We need a bench bead mill for biology labs: a machine that shakes capped 2 mL tubes up and down so hard that beads inside break up tissue. Our customers do 24 or 48 samples at a time and are tired of machines that take a handful. The tubes are the usual screw-cap kind: body 10.5 to 10.8 mm, cap 13 mm, 45 mm long. To break tough tissue they need at least 30 g at both ends of the stroke. Runs last 15 to 60 seconds, perhaps 30 a day, with speed and time set at the front. Whatever holds the tubes goes into a -80 °C freezer first, and must lift out and clamp back by hand, without tools. Later we want to offer a carrier for two standard plates side by side (127.8 x 85.5 mm each), so leave room for it.

It stands on a crowded bench: no more than 300 mm wide, 420 deep and 570 high with the lid shut, and 35 kg at most. It mustn't walk, or upset the balance next to it. It runs from a 230 V socket with a standard detachable cord (IEC 60320 C13 connector). If someone lifts the lid during a run, the drive has to be cut before the front edge is up 25 mm, and not by software alone. Tubes do leak: 150 mL spilled in the chamber must never reach the electrics, and people will wipe everything with 70% ethanol.

We expect to sell about 300 a year. It's a middle-priced instrument, so it should be solid, but we can't pay for a lot of tooling.

## Design

**What 30 g asks for**

1. *Stroke and speed.* A four-pole motor at 70 Hz turns at 2,100 rpm less a little slip, or 220 rad/s. With a 19 mm stroke and a 52 mm rod, the tubes see 0.0095 x 220² x (1 ± 9.5/52): 55 g at the top and 38 g at the bottom. The bottom decides. A 12 mm stroke would give only 26 g there; a 25 mm stroke would raise every force by about a third for g that nobody asked for.

2. *Load.* Shaft, platform, tubes and clamp come to about 1.2 kg. At 543 m/s² the peak is 650 N, 35 times a second.

**Turning rotation into a straight shake**

3. *Crank and rod.* A Scotch yoke is shorter, but its block would slide at up to 2.1 m/s under the reversal loads. A connecting rod on two sealed needle bearings rolls instead. The rod is 7075 and the crankshaft 42CrMo4. The pin is overhung, so 650 N acts 44 mm from the front bearing's centre: 29 N m, about 60 MPa in the 17 mm journal.

4. *Main bearings.* The front 6203 carries 650 x 89.5/45.5 = 1,280 N. With a rating of about 9.5 kN it lasts some 3,200 h at full load, against 125 h of running a year. It locates the shaft; a 6202 carries the tail.

5. *Shaft guide.* A 20 mm hardened shaft runs in two bronze bushes with an oil felt between them. A round shaft can turn, so the wrist pin's long end runs in an acetal slot. This takes the clamp knob's 2 N m, about 77 N at 26 mm, off the rod.

6. *Motor below, belt behind.* In line with the crank, the 213 mm motor would reach 308 mm from the shaft axis. With 102 mm of chamber on the other side, 10 mm of the 420 would remain for walls and hinges. So the motor lies under the crank, with a 1:1 toothed belt on 110 mm centres. Slots in the rear upright give 4 mm for tensioning.

**Keeping it on the bench**

7. *Why the drive floats.* The flywheel's heavy half balances about 0.4 kg at the pin. More would only turn the shake sideways. Some 0.9 kg stays unbalanced: 0.9 x 459 = 410 N, more than the machine's weight of 304 N. Bolted down, it would hop. Twin counter-rotating weights would cure this, at the price of gears and two more shafts.

8. *Springs and dampers.* Eight springs of 3.1 N/mm and four dampers of 9 N/mm carry about 12.6 kg (10 mm x 3.1 x 4 = 124 N). The vertical resonance is √(60,800/12.6)/2π = 11 Hz, a third of top speed, so about 12% of the force, 50 N, reaches the case. The dampers are there because every start passes through resonance. Rubber spring seats are the end stops at 4 mm and the side stops at 2.75 mm.

**Holding 48 tubes with one hand**

9. *Block.* A 7 x 7 grid at 15 mm pitch, less the centre, gives 48 wells and leaves 2 mm between caps. The block is HDPE, which is light and stays tough at -80 °C. It shrinks about 0.57 mm at the locating pin; frozen, the pin's hole has 0.57 mm of play all round, and the stud's bore another 0.17 mm.

10. *Clamp.* One central M10 knob presses a cover plate down. Two side nuts would add shaken mass and a second job. At 2 N m it pulls about 1,000 N, against 380 N from the 0.7 kg that it holds. The cover's hub bears on the block, so the clamp works with any number of tubes, and a sponge pad takes up their lengths. A sprung pin in 18 ratchet notches stops the knob from backing off.

**Wet above, live below**

11. *Chamber.* A welded stainless tray, 155 x 201 mm inside, hangs in a hatch in the deck. Two plates, with the stud and the locating pin between them, leave about 27 mm across and 14 mm lengthways. An 8.5 mm collar round the shaft holds back about 225 mL even without the rubber boot clamped on it. The tray's screws enter closed nuts, so there is no leak path through a thread. With the tray out, the hatch gives access to the electrics.

12. *Lid.* Torque hinges of 3 N m each hold it at any angle, and steel stops end its travel at 100°. A rubber-link latch pulls it onto a sponge gasket. A coded magnetic switch has one contact read by the control board and one in the inverter's safe-stop input.

**Making 300 a year**

- Housing, lid, tray, panels: 1.5 mm sheet, lasered, bent and welded. This asks for one thickness, inside bends of 2 mm or more and holes clear of the bends. A moulded case would need several large tools.
- Fascia: the one injection mould, in ABS, with 3 mm walls and 1° of draft.
- Base and sprung plate: 8 mm steel, lasered, then drilled and tapped.
- Uprights, guide, rod, platform, cover: milled aluminium. The main bearing seats are bored 0.03 mm under size for a press fit, with an H6 tolerance.
- Crankshaft, shaft, pins, posts, stud: turned; running faces are hardened and ground.
- Boot, latch link, spring seats: compression-moulded rubber, with simple tools.
- Tube block, latch base and lever: milled from plastic.
- Bought: motor, inverter, 24 V supply, touch screen, filtered C14 inlet, rocker switch, fan, lid switch, speed sensor, bearings, bushes, belt, pulleys, dampers, hinges, feet.

**Order of assembly**

1. Feet, posts, lower retainers and lower springs go on the base.
2. The uprights are set on the sprung plate with the crankshaft in its bearings, which lines them up; then they are screwed and dowelled. Motor, belt, guide with shaft and rod, slide plate and dampers follow.
3. The drive is lowered onto its springs; upper springs, retainers and nuts close it in.
4. The shelf with the electrics goes on four pillars.
5. The welded housing, with fascia and screen fitted, drops over and is screwed from below. Pan and rear panel follow.
6. Tray, boot, platform and stud go in from above, then block, cover and knob; lid and latch come last.

**Check against the brief**

- 48 tubes, or 24 placed symmetrically: met. The 11.1 mm wells shrink to 10.93 mm at -80 °C and still take a 10.8 mm tube.
- 30 g at both ends: not yet shown, as the sum leaves little to spare. The drive's recoil (0.9 x 9.5/12.6 = 0.7 mm) and 5% motor slip bring the 38 g at the weaker end down to about 32 g, to be tested. If it falls short, the crank needs a longer throw. The motor has 1.7 N m at top speed against an estimated mean load of 1.2 N m, to be tested.
- Speed and time set at the front: met, on the touch screen.
- Runs and duty: to be tested, above all the boot and the needle bearings.
- Size: met as drawn, 269 x 368 x 506 mm against 300 x 420 x 570. The open lid needs about 135 mm more behind.
- Mass: met as drawn, 31 kg against 35. The larger tray and case asked for below must keep within both limits.
- Not walking, not upsetting a balance: to be tested. At resonance the estimated swing of 2.6 mm, plus 1 mm off level, comes close to the 4 mm stops. If a start strikes them, the dampers need a higher loss factor.
- 230 V and standard cord: met, with a C14 inlet and a single-phase 230 V inverter.
- Lid: met for cutting the drive. The switch is surely off at 18 mm, from 4 mm when shut; 14 mm at 208 mm from the hinge is 18 mm at the front edge, against 25 allowed. There is no lid lock, so the run-down time must be measured. A hand could reach the platform while it still shakes: keeping it out until standstill is not met. Before release the latch needs a solenoid bolt that frees it only at standstill, with a way to open it in a power cut. Its place out of the wet, its output on the control board and a standstill signal that stays safe if the speed sensor fails have to be worked out.
- 150 mL spill: met on a level bench, 225 mL. Splash during a run is left to the boot and the tray's gasket, to be tested. Wiping with ethanol: to be tested on paint and seals.
- Freezer and clamping by hand: fits by calculation. The hub presses the HDPE at about 12 MPa, so the block should not be left clamped; marking is to be tested.
- Two-plate carrier: not met. The plates fit at rest, but only just: the locating pin puts one of them 4.5 mm from the end wall, and 13.6 mm is left at each side. Sway can take 2.75 mm of that. Rocking as far as the 4 mm stops takes another 8/200 x 300 = 12 mm lengthways and 8/180 x 300 = 13 mm across, as the platform stands some 300 mm above the sprung plate. Together that asks for about 16 mm at each side and 15 mm at each end. Before release the tray must be made longer and wider, and deck, lid and case with it as far as needed; new places have to be worked out for the lid switch, 1.5 mm beside the tray, and the fan, 3 mm behind it. The carrier's clearance is then to be tested. Its mass may call for a lower top speed.
- Lid seal: the gasket needs about 45 N at the latch, and link and lid weight give 47 N. A harder batch of sponge would lift the lid slightly, so before release the link must pull harder or the sponge be softer.
- Price: not costed. Parts, the fascia's mould and the rubber tools have to be priced before release.

Three of these changes are not yet in the model: it still has the tray, deck, lid and case at their present size, its latch has no solenoid bolt, and its link and sponge still have the forces given above.

design.py (build123d, millimetres) builds the pieces and their assembly, and ends with product, the parts list, where each made piece names the folder of its shop programs. Its other words: bodies: what moves as one, the first standing still; joins: how the copies of a body hold; joints: a tree, each at 0 in the pose drawn; after: joints that move first; stops: copies that meet at the end of a range; loops: pins that close a linkage; couples: gears, screws, belts and cables; followers: pushed along until they touch; springs: their two ends; order: each copy with the way it comes from, and how far; show: about six seconds of the product at work; along: threaded on before the wire is fixed; tube: a soft hose that may be pinched shut; yearly: how many are made in a year; spec: the ratings, loads, sizes and flows of such a product; turn: leaves its place by turning; harnesses: wires and cables with their ends, holds and runs, cut to length; tolerances: datums, sizes and fits that matter, by piece. Part 1 of 3:

FILE: design.py
"""Vertical bead mill homogenizer for 48 tubes of 2 mL: a sprung slider-crank in a welded steel case."""
from math import copysign, cos, radians, sin, tan

from build123d import *


# Sheet metal and base
T, BEND, PLATE_T = 1.5, 2, 3  # sheet, inside bend radius, thick brackets
BEND_OUT = BEND + T
WIDTH, DEPTH, BASE_T = 260, 325, 8
FOOT_D, FOOT_TIP, FOOT_H, FOOT_SEAT, FOOT_X, FOOT_IN = 46, 32, 32, 5.6, 106, 42
FLOOR = FOOT_H + BASE_T
PAN_W, PAN_L, PAN_GAP = 252, 188, 8

# Housing, heights above the base plate
CREASE, STEP, DECK, SHOULDER = 154, 327, 353, 373
SLOPE, RISER, NOTCH_W, NOSE_R, COVE_R = 12, 69, 221, 20, 4
SLOPE_L = (STEP - CREASE) / cos(radians(SLOPE))
LIP, LIP_L, LIP_GAP = 14, SLOPE_L - 4.5, 0.8  # return that rounds the front corners
ROCKER_Y, ROCKER_Z, ROCKER_CUT, ROCKER_PIVOT, ROCKER_TILT = 30, 122, (22, 28.5), 1.1, 16
INLET_X, INLET_Z, INLET_CUT, INLET_L = 92, 205, (27.5, 32), 40
PANEL_EARTH, CASE_EARTH = (70, 255), (118.5, 280)
APRON, PANEL_W, PANEL_H, PANEL_GAP = 35, 254, 321, 2  # rear face
LUG_X, LUG_W = 119, 16
FAN_X, FAN_Z, FAN_PITCH = -62, 262, 71.5
TRAY_W, TRAY_L, TRAY_H, TRAY_R = 158, 204, 55.5, 5  # a hand passes the platform, and two SBS plates would lie beside the stud
RIM_W, RIM_L, HATCH, SEAL_T, SEAL_GAP = 199, 233, (188, TRAY_L + 3), 1, 0.85  # the tray's rim closes the service hatch in the deck
TRAY_HALF, TRAY_TOP, UPSTAND_D, UPSTAND_H = TRAY_W / 2 - T, TRAY_H + SEAL_GAP, 75, 8.5
SWITCH_X, SWITCH_Y, SWITCH_DROP, SWITCH_T, SWITCH_SINK, SWITCH_TAIL = -93.5, 125, 18, 13, 3, 7

# Fascia, along the slope from the crease
FASCIA_W, FASCIA_L, FASCIA_Y, FASCIA_H, FASCIA_R, WALL, DRAFT = 242, 258, 36, 16, 20, 3, 1
BEZEL_W, BEZEL_L, BEZEL_R, BEZEL_T = 213, 136, 10, 2
VIEW_W, VIEW_L, VIEW_Y = 152, 94, 83
LCD_W, LCD_L, LCD_Z, LCD_T, PCB_T, SOCKET = 165, 104, 5, 7.6, 1.6, (-70, 45)
LCD_FOAM = 2  # squeezed to 1.4 between glass and bezel

# Lid and latch; the latch's heights are above the deck
LID_W, LID_H, LID_GAP, LID_RIM, LID_OPEN = 217, 110, 3, 8.5, 100
LID_L, LID_Z = DEPTH - RISER, FLOOR + DECK + LID_GAP
GASKET_T, GASKET_W, LINING_T = 4, 4, 5  # soft sponge, 25 kPa at a quarter squeezed; the linings have a skin that wipes clean
HINGE_X, HINGE_L, HINGE_T, HINGE_R, HINGE_PITCH = 65, 60, 7, 8, 36
HINGE_Z, HINGE_BAR_W, BAR_BEVEL, STOP_H = LID_Z - LID_GAP / 2, 20, 15, 14
LATCH_W, LATCH_H, LINK_W, LINK_H, LINK_TUCK, STRAP_T, NECK_W, LATCH_PLAY = 27, 15.5, 20.5, 13, 11.5, 3, 14, 0.5
LATCH_TOP, LATCH_CHIN, TONGUE_R, LEVER_NOTCH, LEVER_END = 43, 32, 8.5, 13.5, -17.5
CHEEK, FACE_BACK, LINK_GAP = (9.5, 26), LINK_H + 0.3, LINK_W + 2 * LATCH_PLAY  # the cheeks slope from this depth down to this height
ANCHOR, PIVOT, CATCH = (-6, 35), (-6, 16), (-3.5, -11)  # the three pins
LEVER_POCKETS = (LEVER_NOTCH, LINK_H + 0.5), (8, LINK_TUCK + 0.2), (CATCH[1] + 1.5, 8.7), (CATCH[1] - 2, 7.1)  # lower end and depth, the last three
LATCH_R, PILOT_D, PILOT_DEPTH, EYE_D, LEVER_BEVEL = 1.5, 2.3, 10, 8, 3.5
PIN_D, PIN_L, PIN_KNURL, PRELOAD, PULL, TAKE_UP, SWING = 3, 26, 2.5, 1.25, 2.5, 1, 23  # off the keeper the lever rises by its take-up
PIN_HOLE = PIN_D - 0.05
EAR_X, EAR_T, EAR_END = LINK_GAP / 2 - 0.15, 2, 10  # slotted ears guide the lever
EAR_SLOT, EAR_SLOT_Z = (PIN_D + PULL + TAKE_UP + 0.1, PIN_D + 0.1), PIVOT[1] + (TAKE_UP - PULL) / 2
EYE_POCKETS = (2 * (EAR_X - EAR_T), LATCH_CHIN + 2), (NECK_W + LATCH_PLAY, 39.5)  # width and upper end
KEEPER_W, KEEPER_CREST, KEEPER_NOSE, KEEPER_RAMP = 13, -5.3, -8.7, 30

# Suspension
SHAFT_Y = 195
POST_X, POST_YS, POST_L, POST_THREAD = 90, (85, 285), 80, 25
SPRING_D, SPRING_WIRE, SPRING_COILS, SPRING_L, BOUNCE = 24, 2, 5, 23, 4
LOWER_FREE, UPPER_FREE = 38, 28  # the difference carries the drive
CUP_D, SPIGOT_D, SPIGOT_H, STOP_D, RETAINER_T = 28, 19.5, 3, 17, 3
SEAT_T, SEAT_H, SEAT_PILOT, PILOT_L, SEAT_BORE = 2, 8, 18, 3.8, 13.5
RETAINER_H = RETAINER_T + SPRING_L - SEAT_H - BOUNCE
DAMPER_D, DAMPER_H, DAMPER_CAP, DAMPER_THREAD = 25, RETAINER_T + SPRING_L + SEAT_T, 1.5, 7  # they keep every resonance off the stops
SPRUNG_Z = FLOOR + DAMPER_H
FRAME_Z = SPRUNG_Z + BASE_T

# Drive
STROKE, ROD_C, ROD_T, BIG_END_T, BELT_C = 19, 52, 10, 14, 110  # belt HTD 370-5M on two pulleys of 30 teeth
THROW, ROD_STEP = STROKE / 2, (BIG_END_T - ROD_T) / 2
MOTOR_Z, MOTOR_SPIGOT, MOTOR_PCD, MOTOR_SHAFT = FLOOR + 87, 70, 85, 14  # IEC 71 B14
MOTOR_TRAVEL, MOTOR_SINK, MOTOR_RECESS, MOTOR_HOLE = 4, (13, 7), 2.8, 25  # the motor slides in slots to tension the belt
CRANK_Z = MOTOR_Z + BELT_C
WRIST_Z = CRANK_Z - THROW + ROD_C  # drawn at the bottom of the stroke
FRONT_Y, FRONT_T, FRONT_W, FRONT_FOOT, ARCH_D = 230, 20, 180, 79, 142
REAR_Y, REAR_T, REAR_W, REAR_FOOT = 275, 15, 146, 62
BEARING_D, BEARING_OD, BEARING_W, BEARING_LIP, RACE_D = 17, 40, 12, 3, 24.4  # 6203, sealed, C3: it locates the crankshaft
TAIL_D, TAIL_OD, TAIL_W, TAIL_RACE = 15, 35, 11, 21.4  # 6202, sealed, C3: pressed in flush before the uprights are screwed down
LIP_BORE, BORE_GROOVE, BORE_GROOVE_W = 34, 42.5, 1.85  # DIN 472 40 x 1.75
BEARING_YS = FRONT_Y + BEARING_LIP, REAR_Y + REAR_T - TAIL_W
SPACER_D, SPACER_BORE, SPACER_L = 20, 17.25, BEARING_YS[1] - BEARING_YS[0] - BEARING_W
FLY_Y, FLY_D, FLY_T, FLY_WEB, FLY_HUB, FLY_BOSS, FLY_BORE = 209, 72, 20, 4, 30, 24, 17.2
COLLAR_D, COLLAR_T, CRANKPIN_D, CRANKPIN_L, CRANKPIN_GROOVE = 34, 6.5, 12, 18, 11.5
PULLEY_Y, PULLEY_D, PULLEY_L, PULLEY_W = REAR_Y + REAR_T + 1, 46.6, 22, 14
JOURNAL_L, CRANK_L, CRANK_THREAD = PULLEY_Y - FLY_Y - 0.5, PULLEY_Y + PULLEY_L - FLY_Y - 1, 16
CLIP_Z, CLIP_W = -COLLAR_T - BIG_END_T - 1, 1.1  # DIN 471 12 x 1
KEY_W, KEY_L, KEY_SUNK, KEY_RISE = 5, 16, 3, 2.3  # DIN 6885 A
KEYS = (12, FLY_BORE), (PULLEY_Y - FLY_Y + 11, MOTOR_SHAFT)  # place along the crankshaft, seat diameter
BIG_END, BIG_BOSS, SMALL_END, WRIST_D, WRIST_GROOVE = 16, 26, 12, 8, 7.6  # needle bearings HK1214-2RS, HK0810-2RS, greased for life
WRIST_ENDS, SLIDE_T, SLIDE_SCREW_X, SLIDE_THREAD = (-31, 12.5), 8, 20, 13  # the wrist pin's long end runs in the slide plate
SHAFT_D, FORK_W, FORK_R, FORK_LOW, FORK_HIGH, FLATS, FLATS_H = 20, 10.4, 3, 9, 13, 16, 3.5
WRIST_CLIPS = SHAFT_D / 2 + 0.1, SHAFT_D / 2 + 1  # grooves for DIN 471 8 x 0.8
HEAD_Z, HEAD_W, HEAD_T, HEAD_NOSE, GUIDE_D, GUIDE_H, BUSH_D, BUSH_L = FLOOR + 272, 64, 12, 22, 36, 48, 26, 20
HEAD_SCREW_X, DOWEL_D, DOWEL_L, DOWEL_IN, SINK_D, SINK_H = 22, 5, 16, 12, 11, 6.5
EDGE_THREAD, DOWEL_DEPTH, SENSOR_THREAD = 17, DOWEL_L / 2 + 2, 9
SENSOR_X, SENSOR_HOLES = -38, [(-25, -5.5), (-25, 5.5)]
FIT, RUN, BUSH_PLAY, SLIP = 0.02, 0.04, 0.06, 0.1  # fits, on the shaft; the bushes close by 0.02 as they are pressed in
PRESS, TIGHT, RING_PRESS = 0.04, 0.01, 0.03  # interference of needle cups, bushes and inserts; of bearings on their journal, and in their upright
FRONT_BORE, REAR_BORE = BEARING_OD - RING_PRESS, TAIL_OD - RING_PRESS  # the load goes round both rings of each bearing
LANDS = [(FLY_BORE - FIT, BEARING_YS[0] - FLY_Y - 0.5), (BEARING_D + TIGHT, BEARING_YS[0] + BEARING_W - FLY_Y + 1),  # diameter and end
         (BEARING_D - 0.2, BEARING_YS[1] - FLY_Y - 1), (TAIL_D + TIGHT, JOURNAL_L), (MOTOR_SHAFT - FIT, CRANK_L)]  # each part slides freely up to its seat

# Tube clamp; the wells are the standard hole for a 2 mL screw-cap tube
TUBE_D, TUBE_L, CAP_D, CAP_H = 10.5, 45, 13, 8
WELL_D, WELL_H, WELL_PITCH, WELL_ROWS, LEAD_IN = 11.1, 32, 15, 7, 0.6
BLOCK_W, BLOCK_R, ADAPTER_H, FUNNEL_D, FUNNEL_H, FUNNEL = 106, 6, 36, 15, 11, 2
LOCATOR, LOCATOR_D, LOCATOR_L, LOCATOR_HOLE, LOCATOR_ROOM = (37.5, 7.5), 6, 71, 6.5, 7.25  # the adapter shrinks in the freezer
PLATFORM_Z, PLATFORM_T, PLATFORM_SLOT, LIGHTENING_D = FLOOR + 333, 8, 3, 20
ADAPTER_Z, SHAFT_TOP, SHAFT_THREAD = PLATFORM_Z + PLATFORM_T, PLATFORM_Z + PLATFORM_SLOT - WRIST_Z, 15
TUBE_Z = ADAPTER_Z + ADAPTER_H - WELL_H
PAD_T, PAD_SQUEEZE, COVER_T = 4, 1.2, 5  # firm closed-cell sponge evens out the tubes' lengths
NOTCHES, NOTCH_D, NOTCH_H, NOTCH_RAMP = 18, 3, 1.6, 10  # each notch runs out clockwise over this angle
COVER_Z = TUBE_Z + TUBE_L + PAD_T - PAD_SQUEEZE
HUB_D, HUB_H, HUB_SPIGOT, HUB_BORE = 16, COVER_Z - ADAPTER_Z - ADAPTER_H, 14, 10.2
STUD_AF, STUD_FOOT, STUD_BODY, STUD_TOP, STUD_D, STUD_THREAD, STUD_CHAMFER = 12, 17, 10, 68, 10, 16, 1.5
INSERT_D, INSERT_L, INSERT_FLANGE, INSERT_T = 16, 12, 22, 1.5
KNOB_D, KNOB_H, KNOB_SLOT = 56, 22, 3.2
KNOB_Z = COVER_Z + COVER_T + INSERT_T
LOCK_R, LOCK_D, LOCK_TIP, LOCK_TIP_D, LOCK_COLLAR, LOCK_BORE, LOCK_LIFT, LOCK_SEAT = 19, 4, 3, 2.5, 8, 16.5, 4, 2.5
LOCK_CAP_D, LOCK_CAP_H, LOCK_TONGUE, LOCK_SPRING_D, LOCK_WIRE, LOCK_COILS, LOCK_FREE = 12, 12, 6, 6.4, 0.8, 8, 18.5
LOCK_BORES = (LOCK_COLLAR + 0.2, LOCK_SEAT + LOCK_LIFT), (LOCK_SPRING_D + 0.4, LOCK_BORE), (LOCK_D + SLIP, KNOB_H)
LOCK_SLOT, LOCK_TOP, TONGUE_H = (LOCK_CAP_D + 2, LOCK_TONGUE + 0.4), KNOB_H + 4, KNOB_SLOT + 0.5
BOOT_Z = FLOOR + DECK - TRAY_H
BOOT_H, BOOT_CUFF, BOOT_ROOT, BOOT_WALL, BOOT_GAP, BOOT_GRIP, BAND_H = 34.5, 10, 25.5, 1.2, 2.6, 0.3, 7

# Electrics on the shelf
SHELF_Z, SHELF_W, SHELF_YS, PILLAR_AF, PILLAR_THREAD = FLOOR + 165, 216, (15, 176), 12, 15
SHELF_TOP = SHELF_Z + PLATE_T
INVERTER, SUPPLY, BOARD, EARTH = (-25, 78), (22, 147), (-64, 149), (70, 95)
SHELF_NOTCH, SHELF_EAR = (66, 55), (-80, 206)  # the mains switch passes the notch as the housing is lifted
BOARD_W, BOARD_L, STANDOFF_L, TIE_X, GLAND = 80, 52, 10, SHELF_W / 2 - 2.5, (54, 86, -70)

PITCH = {3: 0.5, 4: 0.7, 5: 0.8, 6: 1, 8: 1.25, 10: 1.5}
CLEAR = {3: 3.4, 4: 4.5, 5: 5.5, 6: 6.6, 8: 8.2, 10: 10.5}
CLINCH = {3: 4.2, 4: 5.4}  # holes for self-clinching nuts and standoffs
UP, DOWN = (Align.CENTER, Align.CENTER, Align.MIN), (Align.CENTER, Align.CENTER, Align.MAX)


def pairs(*points):
    """Each point and its mirror image across x = 0."""
    return [(side * x, *rest) for x, *rest in points for side in (-1, 1)]


def grid(width, length, x=0, y=0):
    """The four corners of a rectangle about (x, y)."""
    return [(x + u * width / 2, y + v * length / 2) for v in (-1, 1) for u in (-1, 1)]


# Hole patterns
FEET = grid(2 * FOOT_X, DEPTH - 2 * FOOT_IN, y=DEPTH / 2)
POSTS, DAMPERS = pairs(*[(POST_X, y) for y in POST_YS]), pairs((72, 116), (90, 256))
PILLARS, LUGS, PAN_SCREWS = pairs((55, 25), (100, 118)), pairs((LUG_X, 80), (LUG_X, 248)), grid(140, 120, y=DEPTH / 2)
PANEL_SCREWS = pairs(*[(118.5, z) for z in (20, 165, 310)])
TRAY_SCREWS, FAN_SCREWS = grid(160, 220), grid(FAN_PITCH, FAN_PITCH, FAN_X, FAN_Z)
HINGE_SCREWS = [x for x, in pairs((HINGE_X - HINGE_PITCH / 2,), (HINGE_X + HINGE_PITCH / 2,))]
FASCIA_SCREWS, LCD_SCREWS, LATCH_SCREWS = grid(202, 110, y=VIEW_Y), grid(180, 100, y=VIEW_Y), pairs((9.9, 40))
SWITCH_SCREWS, KEEPER_SCREWS = pairs((11, 0)), pairs((3.5, -6))
LOCATORS = [tuple(Vector(LOCATOR).rotate(Axis.Z, 90 * n))[:2] for n in range(4)]  # the cover fits all four ways
RAMP = Vector(LOCK_R, 0, NOTCH_H).rotate(Axis.Z, -NOTCH_RAMP) - Vector(LOCK_R, 0)
INLET_TABS, ROCKER_TABS = [(-7, 3), (7, 3), (0, 9)], grid(10, 11, 5)
LIGHTENING, FINGER_NOTCHES = grid(76, 76) + [(0, -36), (0, 36)], pairs((BLOCK_W / 2, 0))
UPRIGHT_YS = FRONT_Y + FRONT_T / 2, REAR_Y + REAR_T / 2
FRAME_SCREWS = pairs(*zip((FRONT_FOOT, REAR_FOOT), UPRIGHT_YS))
FOOT_DOWELS = [(x - copysign(DOWEL_IN, x), y) for x, y in FRAME_SCREWS]
DOWELS = [(0, y - SHAFT_Y) for y in UPRIGHT_YS]
HEAD_SCREWS = pairs(*[(HEAD_SCREW_X, y) for _, y in DOWELS])
MOTOR_SCREWS = grid(MOTOR_PCD * cos(radians(45)), MOTOR_PCD * cos(radians(45)))
WELLS = [(p.position.X, p.position.Y) for p in GridLocations(WELL_PITCH, WELL_PITCH, WELL_ROWS, WELL_ROWS) if p.position.length > 1]
INVERTER_SCREWS, BOARD_SCREWS = grid(131, 60, *INVERTER), grid(BOARD_W - 9, BOARD_L - 9, *BOARD)
SUPPLY_SCREWS = [(SUPPLY[0] + x, SUPPLY[1]) for x in (-27.5, 27.5)]
TIES = [(TIE_X, 95), (TIE_X, 167), (GLAND[1], 160), (-TIE_X, 60), (-TIE_X, 100), (-90, 196), (-TIE_X, 196)]  # bridges for cable ties
TIE_SLOTS = [(x + side, y) for x, y in TIES for side in (-4, 4) if abs(x + side) < TIE_X]
SLOPED = Plane(Location((0, 0, CREASE), (90 - SLOPE, 0, 0)))  # the sloping front, from the crease
FLIP = Rot(180, 0, 0)
PROFILE = [(0, 0), (0, CREASE), (SLOPE_L * sin(radians(SLOPE)), STEP), (RISER, STEP), (RISER, SHOULDER), (DEPTH, SHOULDER)]
PROFILE_R = [BEND_OUT, BEND_OUT, COVE_R, NOSE_R]
TRAY_PROFILE = [(-TRAY_HALF, TRAY_TOP), *pairs((TRAY_HALF, 0)), (TRAY_HALF, TRAY_TOP)]
LID_PROFILE, LID_PROFILE_R = [(0, 0), (0, LID_H), (LID_L, LID_H), (LID_L, 0)], [NOSE_R, BEND_OUT]


def rounded(points, radii):
    """A line through the points, with a radius at each corner."""
    points = [Vector(point) for point in points]
    start = points[0]
    with BuildLine() as line:
        for before, corner, after, radius in zip(points, points[1:], points[2:], radii):
            into, out = (corner - before).normalized(), (after - corner).normalized()
            setback = radius * tan(radians(into.get_angle(out) / 2))
            Line(start, corner - into * setback)
            start = corner + out * setback
            TangentArc(corner - into * setback, start, tangent=into)
        Line(start, points[-1])
    return line.wire()


def bent(points, radii=(BEND_OUT, BEND_OUT), thick=T):
    """Section of bent sheet; the metal lies to the right of the line."""
    with BuildSketch() as section:
        with BuildLine():
            add(rounded(points, radii))
            offset(amount=thick, side=Side.RIGHT)
        make_face()
    return section.sketch


def within(points, radii, *corners):
    """The room inside a bent sheet, closed over the given corners."""
    with BuildSketch() as room:
        with BuildLine():
            add(rounded(points, radii))
            Polyline(points[-1], *corners, points[0])
        make_face()
        add(bent(points, radii), mode=Mode.SUBTRACT)
    return room.sketch


def circles(places, d):
    """Round holes in the open sketch."""
    with Locations(*places):
        Circle(d / 2, mode=Mode.SUBTRACT)


def holes(places, d, depth=2 * T):
    """Holes in the open part; each goes down its place's z."""
    with Locations(*places):
        Cylinder(d / 2, depth, align=DOWN, mode=Mode.SUBTRACT)


def mouths(places, d, size=LEAD_IN):
    """Lead-ins of holes in the open part."""
    with Locations(*places):
        Cone(d / 2 - 1, d / 2 + size, size + 1, align=DOWN, mode=Mode.SUBTRACT)


def tapped(places, d, depth):
    """Blind threads, drilled three pitches deeper."""
    holes(places, d, depth)
    holes(places, d - PITCH[d], depth + 3 * PITCH[d])


def facing(x, y, z, way):
    return Location(Plane((x, y, z), z_dir=way))


def rearward(x, y, z):
    """A place whose z points to the rear and whose x points up."""
    return Location(Plane((x, y, z), (0, 0, 1), (0, 1, 0)))


def turned(*steps, bore=0):
    """A round piece from (diameter, from, to) along z."""
    with BuildPart() as part:
        for d, start, end in steps:
            with Locations((0, 0, start)):
                Cylinder(d / 2, end - start, align=UP)
        if bore:
            Hole(bore / 2)
    return part.part


def slab(width, length, thick, radius):
    with BuildPart() as part:
        with BuildSketch():
            RectangleRounded(width, length, radius)
        extrude(amount=thick)
    return part.part


def end_edges(part, *ends):
    """The largest circle at the lowest (0) or highest (-1) end."""
    return [part.edges().filter_by(GeomType.CIRCLE).group_by(Axis.Z)[end].sort_by(SortBy.RADIUS)[-1] for end in ends]


# Base and housing
def make_base():
    with BuildPart() as base:
        with BuildSketch():
            with Locations((0, DEPTH / 2)):
                RectangleRounded(WIDTH, DEPTH, BEND_OUT)
                RectangleRounded(90, 110, 10, mode=Mode.SUBTRACT)  # air inlet
            circles(FEET, 6)
            circles(POSTS, 8)
            circles(DAMPERS, CLEAR[6])
            circles(PAN_SCREWS, 4)
            circles(PILLARS + LUGS, CLEAR[5])
        extrude(amount=-BASE_T)
    return base.part


def make_pan():
    """Covers the air inlet; air enters at its open ends."""
    with BuildPart() as pan:
        with BuildSketch(Plane.XZ):
            add(bent([(PAN_W / 2, 0), (PAN_W / 2, -PAN_GAP - T), (-PAN_W / 2, -PAN_GAP - T), (-PAN_W / 2, 0)]))
        extrude(amount=PAN_L / 2, both=True)
        holes([(x, y - DEPTH / 2, -PAN_GAP) for x, y in PAN_SCREWS], CLEAR[4])
    return pan.part


def make_front():
    """Front, slope, step, riser and both shoulders in one blank."""
    edge, slope = WIDTH / 2 - BEND_OUT, Plane(SLOPED.origin, (1, 0, 0), SLOPED.y_dir)
    lip = bent([(WIDTH / 2, LIP), (WIDTH / 2, 0), (edge - 1, 0)])
    with BuildPart() as front:
        with BuildSketch(Plane.YZ):
            add(bent(PROFILE, PROFILE_R))
        extrude(amount=WIDTH / 2)
        with Locations((0, RISER, DECK)):
            Box(NOTCH_W / 2, DEPTH, NOSE_R, align=Align.MIN, mode=Mode.SUBTRACT)
        with BuildSketch(slope.offset(LIP_L + T)), Locations((edge, -LIP)):
            Rectangle(BEND_OUT, 5 * LIP, align=Align.MIN)
        extrude(amount=-STEP - LIP, mode=Mode.SUBTRACT)
        for plane, length in ((Plane.XY, CREASE - LIP_GAP), (slope.offset(LIP_GAP), LIP_L - LIP_GAP)):
            with BuildSketch(plane):
                add(lip)
            extrude(amount=length)
        with Locations(Location((WIDTH / 2, 0, CREASE), (-SLOPE / 2, 0, 0))):
            Box(BEND_OUT, 2 * LIP, LIP_GAP, align=(Align.CENTER, Align.MIN, Align.CENTER), mode=Mode.SUBTRACT)  # mitre
        mirror(about=Plane.YZ)
        holes([SLOPED * Pos(p) for p in FASCIA_SCREWS], CLEAR[3])
        holes([facing(x, RISER, DECK + z, (0, -1, 0)) for x, z in KEEPER_SCREWS], CLEAR[3])
        with BuildSketch(SLOPED), Locations(SOCKET):
            RectangleRounded(40, 30, 5)  # for the screen's plug
        extrude(amount=-T, mode=Mode.SUBTRACT)
    return front.part


def make_side():
    """The right side before its cut-outs, with the flange for the rear panel."""
    top, top_in = (SLOPED.from_local_coords((0, LIP_L, z)) for z in (0, -LIP))
    with BuildPart() as side:
        with BuildSketch(Plane.YZ.offset(WIDTH / 2)):
            add(within(PROFILE, PROFILE_R, (DEPTH, 0)))
            Polygon((0, 0), (LIP, 0), (LIP, CREASE - LIP * tan(radians(SLOPE / 2))), (top_in.Y, top_in.Z), (top.Y, top.Z), (0, top.Z), align=None, mode=Mode.SUBTRACT)
            Rectangle(DEPTH - BEND_OUT, SHOULDER, align=Align.MIN, mode=Mode.INTERSECT)
        extrude(amount=-T)
        with BuildSketch():
            add(bent([(NOTCH_W / 2, DEPTH), (WIDTH / 2, DEPTH), (WIDTH / 2, DEPTH - LIP)]))
        extrude(amount=SHOULDER - T)
        holes([rearward(x, DEPTH, z) for x, z in PANEL_SCREWS], CLINCH[4])
    return side.part


def make_left_side():
    return make_side().mirror(Plane.YZ)


def make_right_side():
    with BuildPart() as side:
        add(make_side())
        with BuildSketch(Plane.YZ.offset(WIDTH / 2)), Locations((ROCKER_Y, ROCKER_Z)):
            Rectangle(*ROCKER_CUT)  # 31 x 25 rocker switch
        extrude(amount=-T, mode=Mode.SUBTRACT)
        holes([rearward(CASE_EARTH[0], DEPTH, CASE_EARTH[1])], 4)
    return side.part


def hinge_holes(y, z):
    """For the hinges' screws and the lid stop, in a rear wall of the open part."""
    holes([rearward(x, y, z) for x in HINGE_SCREWS], CLEAR[6])
    with Locations(rearward(0, y, z)):
        Box(STOP_H + 0.6, BASE_T + 0.6, T, align=DOWN, mode=Mode.SUBTRACT)


def make_deck():
    """The floor between the shoulders, with their inner walls and the apron for the hinges."""
    half, flat = NOTCH_W / 2, NOTCH_W / 2 - BEND
    with BuildPart() as walls:
        with BuildSketch(Plane.XZ.offset(T - DEPTH)):
            add(bent([(-half, SHOULDER - T), (-half, DECK), (half, DECK), (half, SHOULDER - T)], [BEND, BEND]))
        extrude(amount=LID_L - 2 * T)
        with BuildSketch(Plane.YZ):
            add(within(PROFILE, PROFILE_R, (DEPTH, 0)))
        extrude(amount=WIDTH, both=True, mode=Mode.INTERSECT)
        with Locations((0, DEPTH, DECK)):
            Box(2 * flat, 2 * (BEND_OUT + T), 2 * T, mode=Mode.SUBTRACT)
    with BuildPart() as deck:
        with BuildSketch(Plane.YZ):
            add(bent([(DEPTH - LIP, DECK), (DEPTH, DECK), (DEPTH, DECK - APRON)]))
        extrude(amount=flat - T, both=True)
        with Locations((0, DEPTH - T / 2, DECK - APRON)):
            Box(NOTCH_W, T, APRON - BEND_OUT - T, align=UP)
        add(walls.part)
        with BuildSketch(Plane.XY.offset(DECK)), Locations((0, SHAFT_Y)):
            RectangleRounded(*HATCH, 3)
        extrude(amount=-T, mode=Mode.SUBTRACT)
        holes([(x, SHAFT_Y + y, DECK) for x, y in TRAY_SCREWS], CLINCH[4])
        hinge_holes(DEPTH, DECK + (LID_GAP - HINGE_PITCH) / 2)
    return deck.part


def hinge_bar(length, bevel=0):
    """Takes the hinges' screws and leads their torque to the side walls"""
    with BuildPart() as bar:
        with BuildSketch(Plane.XZ):
            Polygon(*pairs((length / 2 - BASE_T * tan(radians(bevel)), 0)), *pairs((-length / 2, BASE_T)), align=None)
        extrude(amount=HINGE_BAR_W / 2, both=True)
        holes([(x, 0, BASE_T) for x in HINGE_SCREWS], 6, BASE_T)
    return bar.part


def make_deck_bar():
    """Its bevelled ends clear the bends of the sides."""
    return hinge_bar(WIDTH - 2 * T, BAR_BEVEL)


def make_lid_bar():
    return hinge_bar(LID_W - 2 * T)


def make_lid_stop():
    """About the hinges' axis, x to the rear. One is welded to each hinge bar; their slopes meet"""
    near, far, slope = (HINGE_PITCH - STOP_H) / 2, (HINGE_PITCH + STOP_H) / 2, tan(radians(LID_OPEN / 2))
    with BuildPart() as stop:
        with BuildSketch() as outline:
            Polygon((-HINGE_R - T, near), (near / slope, near), (far / slope, far), (-HINGE_R - T, far), align=None)
            fillet(outline.vertices().sort_by(Axis.X)[2:], 2)
        extrude(amount=BASE_T / 2, both=True)
    return stop.part


def make_lug():
    with BuildPart() as lug:
        with Locations((WIDTH / 2 - T - LUG_X, 0)):
            Box(LUG_W, LUG_W, BASE_T, align=(Align.MAX, Align.CENTER, Align.MIN))
        fillet(lug.edges().filter_by(Axis.Z).group_by(Axis.X)[0], 3)
        Hole(5 / 2)
    return lug.part


def make_switch_bracket():
    """One hangs under the deck with the lid switch, one stands in the lid with its magnet"""
    with BuildPart() as bracket:
        with BuildSketch(Plane.YZ):
            add(bent([(-12.5, SWITCH_DROP), (0, SWITCH_DROP), (0, -SWITCH_TAIL)]))
        extrude(amount=18, both=True)
        holes([rearward(x, 0, z) for x, z in SWITCH_SCREWS], CLINCH[4])
    return bracket.part


def make_rear_panel():
    with BuildPart() as panel:
        with BuildSketch(Plane.XZ):
            with Locations((0, PANEL_GAP + PANEL_H / 2)):
                RectangleRounded(PANEL_W, PANEL_H, 4)
            with Locations((FAN_X, FAN_Z)):
                for row in range(-4, 5):  # fan grille
                    with Locations((0, 8 * row)):
                        SlotOverall(2 * round((38**2 - (8 * row) ** 2) ** 0.5) - 2, 5, mode=Mode.SUBTRACT)
            with Locations((0, 60)), GridLocations(120, 10, 2, 6):
                SlotOverall(70, 4, mode=Mode.SUBTRACT)  # vents
            with Locations((INLET_X, INLET_Z)):
                RectangleRounded(*INLET_CUT, 2, mode=Mode.SUBTRACT)  # IEC 60320 C14 inlet
            circles(PANEL_SCREWS, CLEAR[4])
            circles(FAN_SCREWS, CLEAR[5])
            circles([PANEL_EARTH], 4)
        extrude(amount=-T)
    return panel.part


def make_tray():
    """Stainless chamber that drops into the deck"""
    with BuildPart() as tray:
        with BuildSketch(Plane.XZ):
            add(bent(TRAY_PROFILE, [TRAY_R, TRAY_R]))
        extrude(amount=TRAY_L / 2, both=True)
        holes([(0, 0)], UPSTAND_D - 2 * T)
    return tray.part


def make_tray_end():
    """Welded in all round, so that the tray holds a spill"""
    with BuildPart() as wall:
        with BuildSketch(Plane.XZ) as outline:
            Polygon(*TRAY_PROFILE, align=None)
            fillet(outline.vertices().group_by(Axis.Y)[0], TRAY_R)
        extrude(amount=T / 2, both=True)
    return wall.part


def tray_frame(opening, radius, thick):
    with BuildPart() as frame:
        with BuildSketch():
            RectangleRounded(RIM_W, RIM_L, 6)
            RectangleRounded(*opening, radius, mode=Mode.SUBTRACT)
            circles(TRAY_SCREWS, CLEAR[4])
        extrude(amount=thick)
    return frame.part


def make_tray_rim():
    """Flush with the tray's walls; the lid switch senses through it"""
    return tray_frame((TRAY_W - 2 * T, TRAY_L - 2 * T), 0.5, T)


def make_tray_gasket():
    return tray_frame(HATCH, 3, SEAL_T)


def make_tray_collar():
    """Takes the boot, and holds back 200 mL without it"""
    return turned((UPSTAND_D, 0, UPSTAND_H), bore=UPSTAND_D - 2 * T)


def make_side_lining():
    return slab(200, 290, LINING_T, 5)


def fascia_body(inset):
    top, drop = FASCIA_H - inset, FASCIA_L * tan(radians(SLOPE))
    knee = -top * tan(radians(SLOPE / 2))
    with BuildPart() as body:
        with BuildSketch(Plane.XY.offset(top)), Locations((0, FASCIA_Y)):
            RectangleRounded(FASCIA_W - 2 * inset, FASCIA_L - 2 * inset, FASCIA_R - inset)
        extrude(amount=-3 * FASCIA_H, taper=-DRAFT)
        with BuildSketch(Plane.YZ):
            Polygon((0, 0), (FASCIA_L, 0), (FASCIA_L, top), (knee, top), (knee - FASCIA_L, top - drop), (-FASCIA_L, -drop), align=None)
        extrude(amount=FASCIA_W, both=True, mode=Mode.INTERSECT)
        front = body.faces().filter_by(lambda face: face.normal_at().Z > 0.9)
        fillet([edge for edge in front.edges() if edge.length < FASCIA_W - 2 * inset - 1], 1.5)
    return body.part


def make_fascia():
    """A shell that follows the crease; it leaves the mould square to the screen."""
    seat = FASCIA_H - BEZEL_T
    with BuildPart() as fascia:
        add(fascia_body(0))
        add(fascia_body(WALL), mode=Mode.SUBTRACT)
        with Locations((0, VIEW_Y, seat - WALL)):
            add(slab(BEZEL_W + 2 * WALL, BEZEL_L + 2 * WALL, WALL, BEZEL_R + WALL))
        with Locations((0, VIEW_Y, seat)):
            add(slab(BEZEL_W, BEZEL_L, BEZEL_T, BEZEL_R), mode=Mode.SUBTRACT)
        with Locations((0, VIEW_Y, seat - WALL)):
            add(slab(LCD_W + 2, LCD_L + 2, WALL, 1), mode=Mode.SUBTRACT)
        for places, foot in ((FASCIA_SCREWS, 0), (LCD_SCREWS, LCD_Z)):  # bosses
            with Locations(*[(x, y, foot) for x, y in places]):
                Cone(3.2, 3.4, seat - WALL - foot, align=UP)
                Cone(PILOT_D / 2 + 0.07, PILOT_D / 2 - 0.07, seat - foot, align=UP, mode=Mode.SUBTRACT)
    return fascia.part


def make_bezel():
    with BuildPart() as bezel:
        add(slab(BEZEL_W - 0.6, BEZEL_L - 0.6, BEZEL_T, BEZEL_R - 0.3))
        add(slab(VIEW_W, VIEW_L, BEZEL_T, 0.5), mode=Mode.SUBTRACT)
    return bezel.part


def make_screen_gasket():
    with BuildPart() as gasket:
        add(slab(LCD_W - 2, LCD_L - 2, -LCD_FOAM, 2))
        add(slab(VIEW_W + 1, VIEW_L + 1, -LCD_FOAM, 1), mode=Mode.SUBTRACT)
    return gasket.part


# Lid and latch
def make_lid():
    with BuildPart() as lid:
        with BuildSketch(Plane.YZ):
            add(bent(LID_PROFILE, LID_PROFILE_R))
        extrude(amount=LID_W / 2, both=True)
        hinge_holes(LID_L, (HINGE_PITCH - LID_GAP) / 2)
        holes([rearward(x, T, z - LID_GAP) for x, z in LATCH_SCREWS], CLEAR[3])
    return lid.part


def make_lid_side():
    with BuildPart() as side:
        with BuildSketch(Plane.YZ):
            add(within(LID_PROFILE, LID_PROFILE_R))
        extrude(amount=T / 2, both=True)
    return side.part


def make_lid_rim():
    """Carries the gasket"""
    with BuildPart() as rim:
        with BuildSketch(), Locations((0, LID_L / 2)):
            Rectangle(LID_W - 2 * T, LID_L - 2 * T)
            RectangleRounded(LID_W - 2 * LID_RIM, LID_L - 2 * LID_RIM, 5, mode=Mode.SUBTRACT)
        extrude(amount=T)
    return rim.part


def make_lid_gasket():
    with BuildPart() as gasket:
        with BuildSketch():
            RectangleRounded(LID_W - 5, LID_L - 8, 3 + GASKET_W)
            offset(amount=-GASKET_W, mode=Mode.SUBTRACT)
        extrude(amount=-GASKET_T)
    return gasket.part


def make_lid_lining():
    return slab(185, 205, LINING_T, 5)


def pin_holes(*places):
    """Blind from the right, tight on the pins."""
    holes([facing(LATCH_W / 2, y, z, (1, 0, 0)) for y, z in places], PIN_HOLE, PIN_L)


def make_latch_base():
    left, right = pairs((LATCH_W / 2, LATCH_TOP))
    with BuildPart() as base:
        with BuildSketch(Plane.YZ.offset(EAR_X)):
            Polygon((0, CHEEK[1]), (0, LATCH_CHIN), (-CHEEK[0], LATCH_CHIN), align=None)
        extrude(amount=LATCH_W / 2 - EAR_X)
        with BuildSketch(Plane.YZ.offset(EAR_X)):
            with Locations((0, EAR_END)):
                Rectangle(CHEEK[0], LATCH_CHIN - EAR_END, align=(Align.MAX, Align.MIN))
            with Locations((PIVOT[0], EAR_SLOT_Z)):
                SlotOverall(*EAR_SLOT, rotation=90, mode=Mode.SUBTRACT)
        extrude(amount=-EAR_T)
        mirror(about=Plane.YZ)
        with BuildSketch(Plane.XZ) as head:
            with BuildLine():
                Polyline(left, *pairs((LATCH_W / 2, LATCH_CHIN)), right)
                ThreePointArc(right, (0, LATCH_TOP + 2), left)
            make_face()
        extrude(amount=LATCH_H)
        with BuildSketch(Plane.XZ.offset(CHEEK[0])) as face:
            add(head.sketch_local)
            with Locations((0, LATCH_CHIN)):
                Circle(TONGUE_R)
            fillet(face.vertices().sort_by_distance((0, LATCH_CHIN, 0))[:2], LATCH_R + 0.1)
        extrude(amount=LATCH_H - CHEEK[0])
        for width, top in EYE_POCKETS:
            with BuildSketch(Plane.XZ), Locations((0, top - LATCH_W)):
                RectangleRounded(width, 2 * LATCH_W, LATCH_R)
            extrude(amount=FACE_BACK, mode=Mode.SUBTRACT)
        pin_holes(ANCHOR)
        holes([rearward(x, 0, z) for x, z in LATCH_SCREWS], PILOT_D, PILOT_DEPTH)
    return base.part


def make_latch_link():
    """The rubber strap, 14 N/mm along the line of its pins, with its eyes closer than they are. Its foot tucks behind the lever."""
    top, low, foot = ANCHOR[1] - PRELOAD, PIVOT[1] + PRELOAD, LEVER_NOTCH + PRELOAD
    face, back, chin = [(-LINK_H, low + 3), (-LINK_TUCK, low), (-LINK_TUCK, foot)], STRAP_T - LINK_H, LATCH_CHIN - LATCH_R
    with BuildPart() as link:
        with BuildSketch(Plane.YZ):  # core and eyes
            with Locations((PIVOT[0], (top + low) / 2)):
                SlotCenterToCenter(top - low, EYE_D, rotation=90)
            Polygon(*face, (PIVOT[0], foot), (ANCHOR[0], top), (-LINK_H, top), align=None)
            circles([(ANCHOR[0], top), (PIVOT[0], low)], PIN_D)
        extrude(amount=NECK_W / 2, both=True)
        with BuildSketch(Plane.YZ):
            Polygon(*face, (back, foot), (back, chin), (-LINK_H, chin), align=None)
        extrude(amount=LINK_W / 2, both=True)
    return link.part


def make_latch_lever():
    """The bevel behind its tail takes a fingertip, and glances off the deck and the keeper as the lid shuts."""
    with BuildPart() as lever:
        with BuildSketch(Plane.YZ):
            with BuildLine():
                Polyline((-10, -9), (-7.5, LEVER_END), (-LEVER_BEVEL, LEVER_END), (-LATCH_PLAY, LEVER_END + LEVER_BEVEL),
                         (-LATCH_PLAY, 17), (-2.5, 23), (-LINK_H, 17))
                ThreePointArc((-LINK_H, 17), (-12.5, 5), (-10, -9))
            make_face()
        extrude(amount=LATCH_W / 2, both=True)
        for low, deep in LEVER_POCKETS:
            with BuildSketch(Plane.XZ), Locations((0, low + LATCH_W)):
                RectangleRounded(LINK_GAP, 2 * LATCH_W, LATCH_R)
            extrude(amount=deep, mode=Mode.SUBTRACT)
        pin_holes(PIVOT, CATCH)
    return lever.part


def make_latch_pin():
    """Knurled at the upper end, which goes in last."""
    return turned((PIN_D, -PIN_L, 0))


def keeper_outline():
    """Top, nose, crest, seat and foot."""
    slope, back, foot = tan(radians(KEEPER_RAMP)), CATCH[0] + PIN_D / 2, CATCH[1] - 0.5
    seat = CATCH[1] + PIN_D / 2 * (1 / cos(radians(KEEPER_RAMP)) + slope)
    crest = seat - (back - KEEPER_CREST) * slope
    return [(0, -0.3), (KEEPER_NOSE, crest + (KEEPER_CREST - KEEPER_NOSE) * slope), (KEEPER_CREST, crest), (back, seat), (back, foot), (0, foot)]


def make_keeper():
    """Pressed home, the lever's pin rides down its ramp, draws the lid shut and snaps over the crest"""
    with BuildPart() as keeper:
        with BuildSketch(Plane.YZ) as outline:
            Polygon(*keeper_outline(), align=None)
            for corner, radius in zip(keeper_outline()[1:], (0.6, 1, 1.4)):
                fillet(outline.vertices().sort_by_distance(corner)[0], radius)
        extrude(amount=KEEPER_W / 2, both=True)
        holes([rearward(x, 0, z) for x, z in KEEPER_SCREWS], 3, -KEEPER_NOSE)
    return keeper.part


# Suspension and drive
def make_post():
    """Threaded at both ends, and plain where it passes the seats."""
    with BuildPart() as post:
        add(turned((8, 0, POST_L)))
        chamfer(end_edges(post.part, 0, -1), LEAD_IN)
    return post.part


def make_retainer():
    with BuildPart() as retainer:
        add(turned((CUP_D, 0, RETAINER_T), (SPIGOT_D, 0, RETAINER_T + SPIGOT_H), (STOP_D, 0, RETAINER_H), bore=8))
        Box(2 * CUP_D, SPRING_D, 2 * SPRING_L, mode=Mode.INTERSECT)  # spanner flats
    return retainer.part


def make_spring_seat():
    """Rubber: its nose is the drive's end stop, and its bore the side stop."""
    with BuildPart() as seat:
        add(turned((SEAT_PILOT, -PILOT_L, 0), (CUP_D, 0, SEAT_T)))
        with Locations((0, 0, SEAT_T)):
            Cone(SPIGOT_D / 2, STOP_D / 2, SEAT_H, align=UP)
        Hole(SEAT_BORE / 2)
    return seat.part


def make_spring():
    return turned((SPRING_D, 0, SPRING_L), bore=SPRING_D - 2 * SPRING_WIRE)


def make_sprung_plate():
    front, rear = POST_YS
    with BuildPart() as plate:
        with BuildSketch() as outline:
            with Locations((0, (front + rear) / 2)):
                Rectangle(2 * POST_X + CUP_D, rear - front + CUP_D)
            Rectangle(100, 2 * REAR_Y, mode=Mode.SUBTRACT)  # the motor hangs in here
            with Locations(*PILLARS[2:]):
                Rectangle(24, 30, mode=Mode.SUBTRACT)
            fillet(outline.vertices(), 5)
            circles(POSTS, SEAT_PILOT)
            circles(FRAME_SCREWS, CLEAR[6])
            circles(FOOT_DOWELS, DOWEL_D - FIT)
            circles(DAMPERS, 6)
        extrude(amount=BASE_T)
    return plate.part


def upright(width, knee, thick, foot):
    """Lies flat, with y upward from the floor; the crankshaft's bore is left out."""
    with BuildPart() as plate:
        with BuildSketch():
            right = [(width / 2, FRAME_Z), (width / 2, knee), (HEAD_W / 2, HEAD_Z)]
            Polygon(*right, *[(-x, y) for x, y in reversed(right)], align=None)
        extrude(amount=thick)
        tapped([facing(x, y, thick / 2, (0, way, 0)) for x, y, way in pairs((foot, FRAME_Z, -1), (HEAD_SCREW_X, HEAD_Z, 1))], 6, EDGE_THREAD)
        holes([facing(x, y, thick / 2, (0, way, 0)) for x, y, way in [(0, HEAD_Z, 1), *pairs((foot - DOWEL_IN, FRAME_Z, -1))]], DOWEL_D, DOWEL_DEPTH)
    return plate.part

def make_front_upright():
    """Its rear face is on top; the bearing lies between a lip and a circlip."""
    with BuildPart() as plate:
        add(upright(FRONT_W, CRANK_Z - 20, FRONT_T, FRONT_FOOT))
        holes([(0, MOTOR_Z, FRONT_T)], ARCH_D, FRONT_T)
        with Locations((0, CRANK_Z)):
            groove = BEARING_LIP + BEARING_W
            add(turned((LIP_BORE, 0, FRONT_T), (FRONT_BORE, BEARING_LIP, FRONT_T), (BORE_GROOVE, groove, groove + BORE_GROOVE_W)), mode=Mode.SUBTRACT)
        mouths([(0, CRANK_Z, FRONT_T)], FRONT_BORE)
        tapped([facing(-SENSOR_X - x, CRANK_Z + z, 0, (0, 0, -1)) for x, z in SENSOR_HOLES], 3, SENSOR_THREAD)
    return plate.part


def motor_slot(width):
    with BuildSketch() as slot:
        SlotCenterToCenter(MOTOR_TRAVEL, width, rotation=90)
    return slot.sketch


def make_rear_upright():
    """Its front face takes the IEC 71 B14 flange."""
    with BuildPart() as plate:
        add(upright(REAR_W, MOTOR_Z + 35, REAR_T, REAR_FOOT))
        holes([(0, MOTOR_Z, REAR_T)], MOTOR_HOLE, REAR_T)
        holes([(0, CRANK_Z, REAR_T)], REAR_BORE, REAR_T)
        mouths([(0, CRANK_Z, REAR_T)], REAR_BORE)
        with BuildSketch(Pos(0, MOTOR_Z)):
            add(motor_slot(MOTOR_SPIGOT + SLIP))
        extrude(amount=MOTOR_RECESS, mode=Mode.SUBTRACT)
        for width, depth in ((CLEAR[6], REAR_T), MOTOR_SINK):
            with BuildSketch(Pos(0, MOTOR_Z, REAR_T)), Locations(*MOTOR_SCREWS):
                add(motor_slot(width))
            extrude(amount=-depth, mode=Mode.SUBTRACT)
    return plate.part


def make_guide():
    length = REAR_Y + REAR_T - SHAFT_Y + HEAD_NOSE
    with BuildPart() as guide:
        with Locations((0, length / 2 - HEAD_NOSE)):
            add(slab(HEAD_W, length, HEAD_T, 4))
        Cylinder(GUIDE_D / 2, GUIDE_H, align=UP)
        Hole(BUSH_D / 2)
        mouths([(0, 0, GUIDE_H), FLIP], BUSH_D)
        tapped([facing(x, -HEAD_NOSE, HEAD_T / 2, (0, -1, 0)) for x, in pairs((SLIDE_SCREW_X,))], 5, SLIDE_THREAD)
        with Locations(*[(x, y, HEAD_T) for x, y in HEAD_SCREWS]):
            CounterBoreHole(CLEAR[6] / 2, SINK_D / 2, SINK_H)
        holes([(x, y, HEAD_T) for x, y in DOWELS], DOWEL_D - FIT, HEAD_T)
    return guide.part


def make_slide_plate():
    """Hangs from the guide; its slot takes the clamp knob's torque off the rod's bearings."""
    middle = WRIST_Z + THROW - HEAD_Z
    right = [(12, middle - STROKE - 4), (SLIDE_SCREW_X + 7, 0), (SLIDE_SCREW_X + 7, HEAD_T)]
    with BuildPart() as plate:
        with BuildSketch() as outline:
            Polygon(*right, *[(-x, y) for x, y in reversed(right)], align=None)
            fillet(outline.vertices(), 4)
            circles(pairs((SLIDE_SCREW_X, HEAD_T / 2)), CLEAR[5])
            with Locations((0, middle)):
                SlotCenterToCenter(STROKE + 2, WRIST_D + SLIP, rotation=90, mode=Mode.SUBTRACT)
        extrude(amount=SLIDE_T)
    return plate.part


def make_crankshaft():
    """Along z from the flywheel's face; the crank pin lies at -x, the keyways at +x."""
    tip = -COLLAR_T - CRANKPIN_L
    with BuildPart() as crank:
        add(turned((COLLAR_D, -COLLAR_T, 0), *[(d, 0, end) for d, end in LANDS]))
        with Locations((-THROW, 0)):
            add(turned((CRANKPIN_D, tip, CLIP_Z - CLIP_W), (CRANKPIN_GROOVE, tip, CLIP_Z), (CRANKPIN_D, CLIP_Z, -COLLAR_T)))
        tapped([(0, 0, CRANK_L)], 5, CRANK_THREAD)
        for z, d in KEYS:
            with BuildSketch(Plane.YZ.offset(d / 2 - KEY_SUNK)), Locations((0, z)):
                SlotOverall(KEY_L, KEY_W, rotation=90)
            extrude(amount=KEY_W, mode=Mode.SUBTRACT)
    return crank.part


def keyway(bore, length):
    """A bore with its DIN 6885 keyway at +x."""
    with BuildPart() as room:
        with BuildSketch():
            Circle(bore / 2)
            Rectangle(bore / 2 + KEY_RISE, KEY_W, align=(Align.MIN, Align.CENTER))
        extrude(amount=length)
    return room.part


def flywheel_relief():
    with BuildSketch() as relief:
        Rectangle(FLY_D / 2 + 7, FLY_D + 14, align=(Align.MAX, Align.CENTER))
        Circle(FLY_HUB / 2, mode=Mode.SUBTRACT)
        fillet(relief.vertices(), 6)
    return relief.sketch


def make_flywheel():
    """The half that is left whole is the counterweight, and the speed sensor's target."""
    with BuildPart() as wheel:
        add(turned((FLY_D, 0, FLY_T), (FLY_BOSS, FLY_T, BEARING_YS[0] - FLY_Y)))
        with BuildSketch(Plane.XY.offset(FLY_WEB)):
            add(flywheel_relief())
        extrude(amount=FLY_T, mode=Mode.SUBTRACT)
        add(keyway(FLY_BORE, 2 * FLY_T), mode=Mode.SUBTRACT)
        mouths([FLIP], FLY_BORE)
    return wheel.part


def make_bearing_spacer():
    return turned((SPACER_D, 0, SPACER_L), bore=SPACER_BORE)


def make_connecting_rod():
    with BuildPart() as rod:
        with BuildSketch() as outline:
            Circle(BIG_BOSS / 2)
            with Locations((ROD_C, 0)):
                Circle(SMALL_END / 2 + 3.5)
            Rectangle(ROD_C, 12, align=(Align.MIN, Align.CENTER))
            fillet(outline.vertices().filter_by_position(Axis.X, 1, ROD_C - 1), 10)
        extrude(amount=ROD_T)
        add(turned((BIG_BOSS, -ROD_STEP, ROD_T + ROD_STEP)))
        for d, place in ((BIG_END, Pos(Z=-ROD_STEP)), (SMALL_END, Pos(ROD_C, 0))):
            holes([place * FLIP], d - PRESS, BIG_END_T)
            mouths([place * FLIP], d)
    return rod.part


def make_wrist_pin():
    (inner, outer), (front, rear) = WRIST_CLIPS, WRIST_ENDS
    with BuildPart() as pin:
        add(turned((WRIST_GROOVE, -outer, outer), (WRIST_D, -inner, inner), (WRIST_D, outer, rear), (WRIST_D, front, -outer)))
        chamfer(end_edges(pin.part, -1), LEAD_IN)
    return pin.part


def make_shaft():
    """From the wrist pin's axis; forked below, with two flats for the platform above."""
    with BuildPart() as shaft:
        add(turned((SHAFT_D - BUSH_PLAY, -FORK_LOW, SHAFT_TOP)))
        chamfer(end_edges(shaft.part, 0), LEAD_IN)
        with BuildSketch(Plane.YZ), Locations((0, FORK_HIGH - SHAFT_D)):
            RectangleRounded(FORK_W, 2 * SHAFT_D, FORK_R)
        extrude(amount=SHAFT_D, both=True, mode=Mode.SUBTRACT)
        holes([rearward(0, SHAFT_D / 2, 0)], WRIST_D, SHAFT_D)
        with Locations(*[(0, y, SHAFT_TOP) for y, in pairs((FLATS,))]):
            Box(SHAFT_D, FLATS + RUN, FLATS_H, align=DOWN, mode=Mode.SUBTRACT)
        tapped([(0, 0, SHAFT_TOP)], 8, SHAFT_THREAD)
    return shaft.part


def make_boot():
    """Bellows from the tray's collar to the shaft: four flanks between round folds, under a stiff top."""
    crest, neck, pitch = UPSTAND_D / 2 - BOOT_GRIP, SHAFT_D / 2 - BOOT_GRIP, 2 * (BOOT_GAP + BOOT_WALL)
    top, tight = BOOT_CUFF + 2 * pitch, BOOT_GAP / 2 - 0.1
    fold = (crest, 0), (BOOT_ROOT, 0), (BOOT_ROOT, pitch - BOOT_GAP), (crest, pitch - BOOT_GAP)
    inside = [(crest, 0), *[(r, BOOT_CUFF + n * pitch + z) for n in range(2) for r, z in fold], (crest, top), (neck, top)]
    with BuildPart() as boot:
        with BuildSketch(Plane.XZ):
            add(bent(inside, [tight, tight + BOOT_WALL, tight + BOOT_WALL, tight] * 3, BOOT_WALL))
            Polygon((neck, top), (crest - tight, top), (crest - tight, top + BOOT_WALL), (BOOT_ROOT, top + 3), (SHAFT_D / 2 + 2, top + 3.5),
                    (SHAFT_D / 2 + 2, BOOT_H), (neck, BOOT_H), align=None)
            with Locations((crest, BAND_H)):
                Rectangle(2 * BOOT_WALL, 2, align=Align.MIN)  # bead above the cuff's band clamp
        revolve()
    return boot.part


# Tube clamp
def make_platform():
    with BuildPart() as platform:
        add(slab(BLOCK_W, BLOCK_W, PLATFORM_T, BLOCK_R))
        with BuildSketch():
            RectangleRounded(SHAFT_D + 6, FLATS, 3)
        extrude(amount=PLATFORM_SLOT, mode=Mode.SUBTRACT)
        Hole(CLEAR[8] / 2)
        holes([(*LOCATOR, PLATFORM_T)], LOCATOR_D - FIT, PLATFORM_T)
        holes([(x, y, PLATFORM_T) for x, y in LIGHTENING + FINGER_NOTCHES], LIGHTENING_D, PLATFORM_T)
    return platform.part


def make_locating_pin():
    """Knurled where it stands in the platform."""
    with BuildPart() as pin:
        add(turned((LOCATOR_D, 0, LOCATOR_L)))
        chamfer(end_edges(pin.part, 0), LEAD_IN)
        chamfer(end_edges(pin.part, -1), FUNNEL)
    return pin.part


def make_stud():
    """M8 into the shaft, M10 for the knob, which finds no thread while the cover lies on top of the locating pin."""
    with BuildPart() as stud:
        add(turned((8, -STUD_FOOT, 0), (STUD_D, STUD_BODY, STUD_TOP)))
        chamfer(end_edges(stud.part, 0, -1), STUD_CHAMFER)
        with BuildSketch():
            RegularPolygon(STUD_AF / 2, 6, major_radius=False)
        extrude(amount=STUD_BODY)
    return stud.part


def make_adapter():
    with BuildPart() as adapter:
        add(slab(BLOCK_W, BLOCK_W, ADAPTER_H, BLOCK_R))
        with Locations(*[(x, y, ADAPTER_H) for x, y in WELLS]):
            CounterSinkHole(WELL_D / 2, WELL_D / 2 + LEAD_IN, WELL_H, 90)
        Hole(CLEAR[10] / 2)
        holes([(*LOCATOR, ADAPTER_H)], LOCATOR_ROOM, ADAPTER_H)
        holes([FLIP], FUNNEL_D, FUNNEL_H)  # clears the stud's hexagon
        with Locations((0, 0, FUNNEL_H)):
            Cone(FUNNEL_D / 2, 0, 0.3 * FUNNEL_D, align=UP, mode=Mode.SUBTRACT)
        mouths([FLIP], FUNNEL_D, FUNNEL)
        mouths([Pos(LOCATOR) * FLIP], LOCATOR_ROOM, FUNNEL)
    return adapter.part


def ratchet_notch():
    """Square toward +y, where it stops the lock pin; a ramp toward -y, over which the pin clicks as the knob is tightened."""
    run = Vector(RAMP.X, RAMP.Y)
    with BuildPart() as notch:
        with BuildSketch(Plane((0, 0, 0), run, (0, 0, 1))):
            Circle(NOTCH_D / 2)
            split(bisect_by=Plane.YZ)
        extrude(amount=RAMP.length, dir=RAMP)
        with BuildSketch(Plane((0, 0, 0), run, run.cross(Vector(0, 0, 1)))):
            Polygon((0, 0), (run.length, NOTCH_H), (0, NOTCH_H), align=None)
        extrude(amount=NOTCH_D / 2, both=True)
        Cylinder(NOTCH_D / 2, NOTCH_H, align=UP)
    return notch.part


def make_cover_plate():
    with BuildPart() as cover:
        with BuildSketch():
            RectangleRounded(BLOCK_W, BLOCK_W, BLOCK_R)
            circles([(0, 0)], HUB_SPIGOT)
            circles(LOCATORS, LOCATOR_HOLE)
        extrude(amount=COVER_T)
        with Locations((0, 0, COVER_T - NOTCH_H)), PolarLocations(LOCK_R, NOTCHES):
            add(ratchet_notch(), mode=Mode.SUBTRACT)
    return cover.part
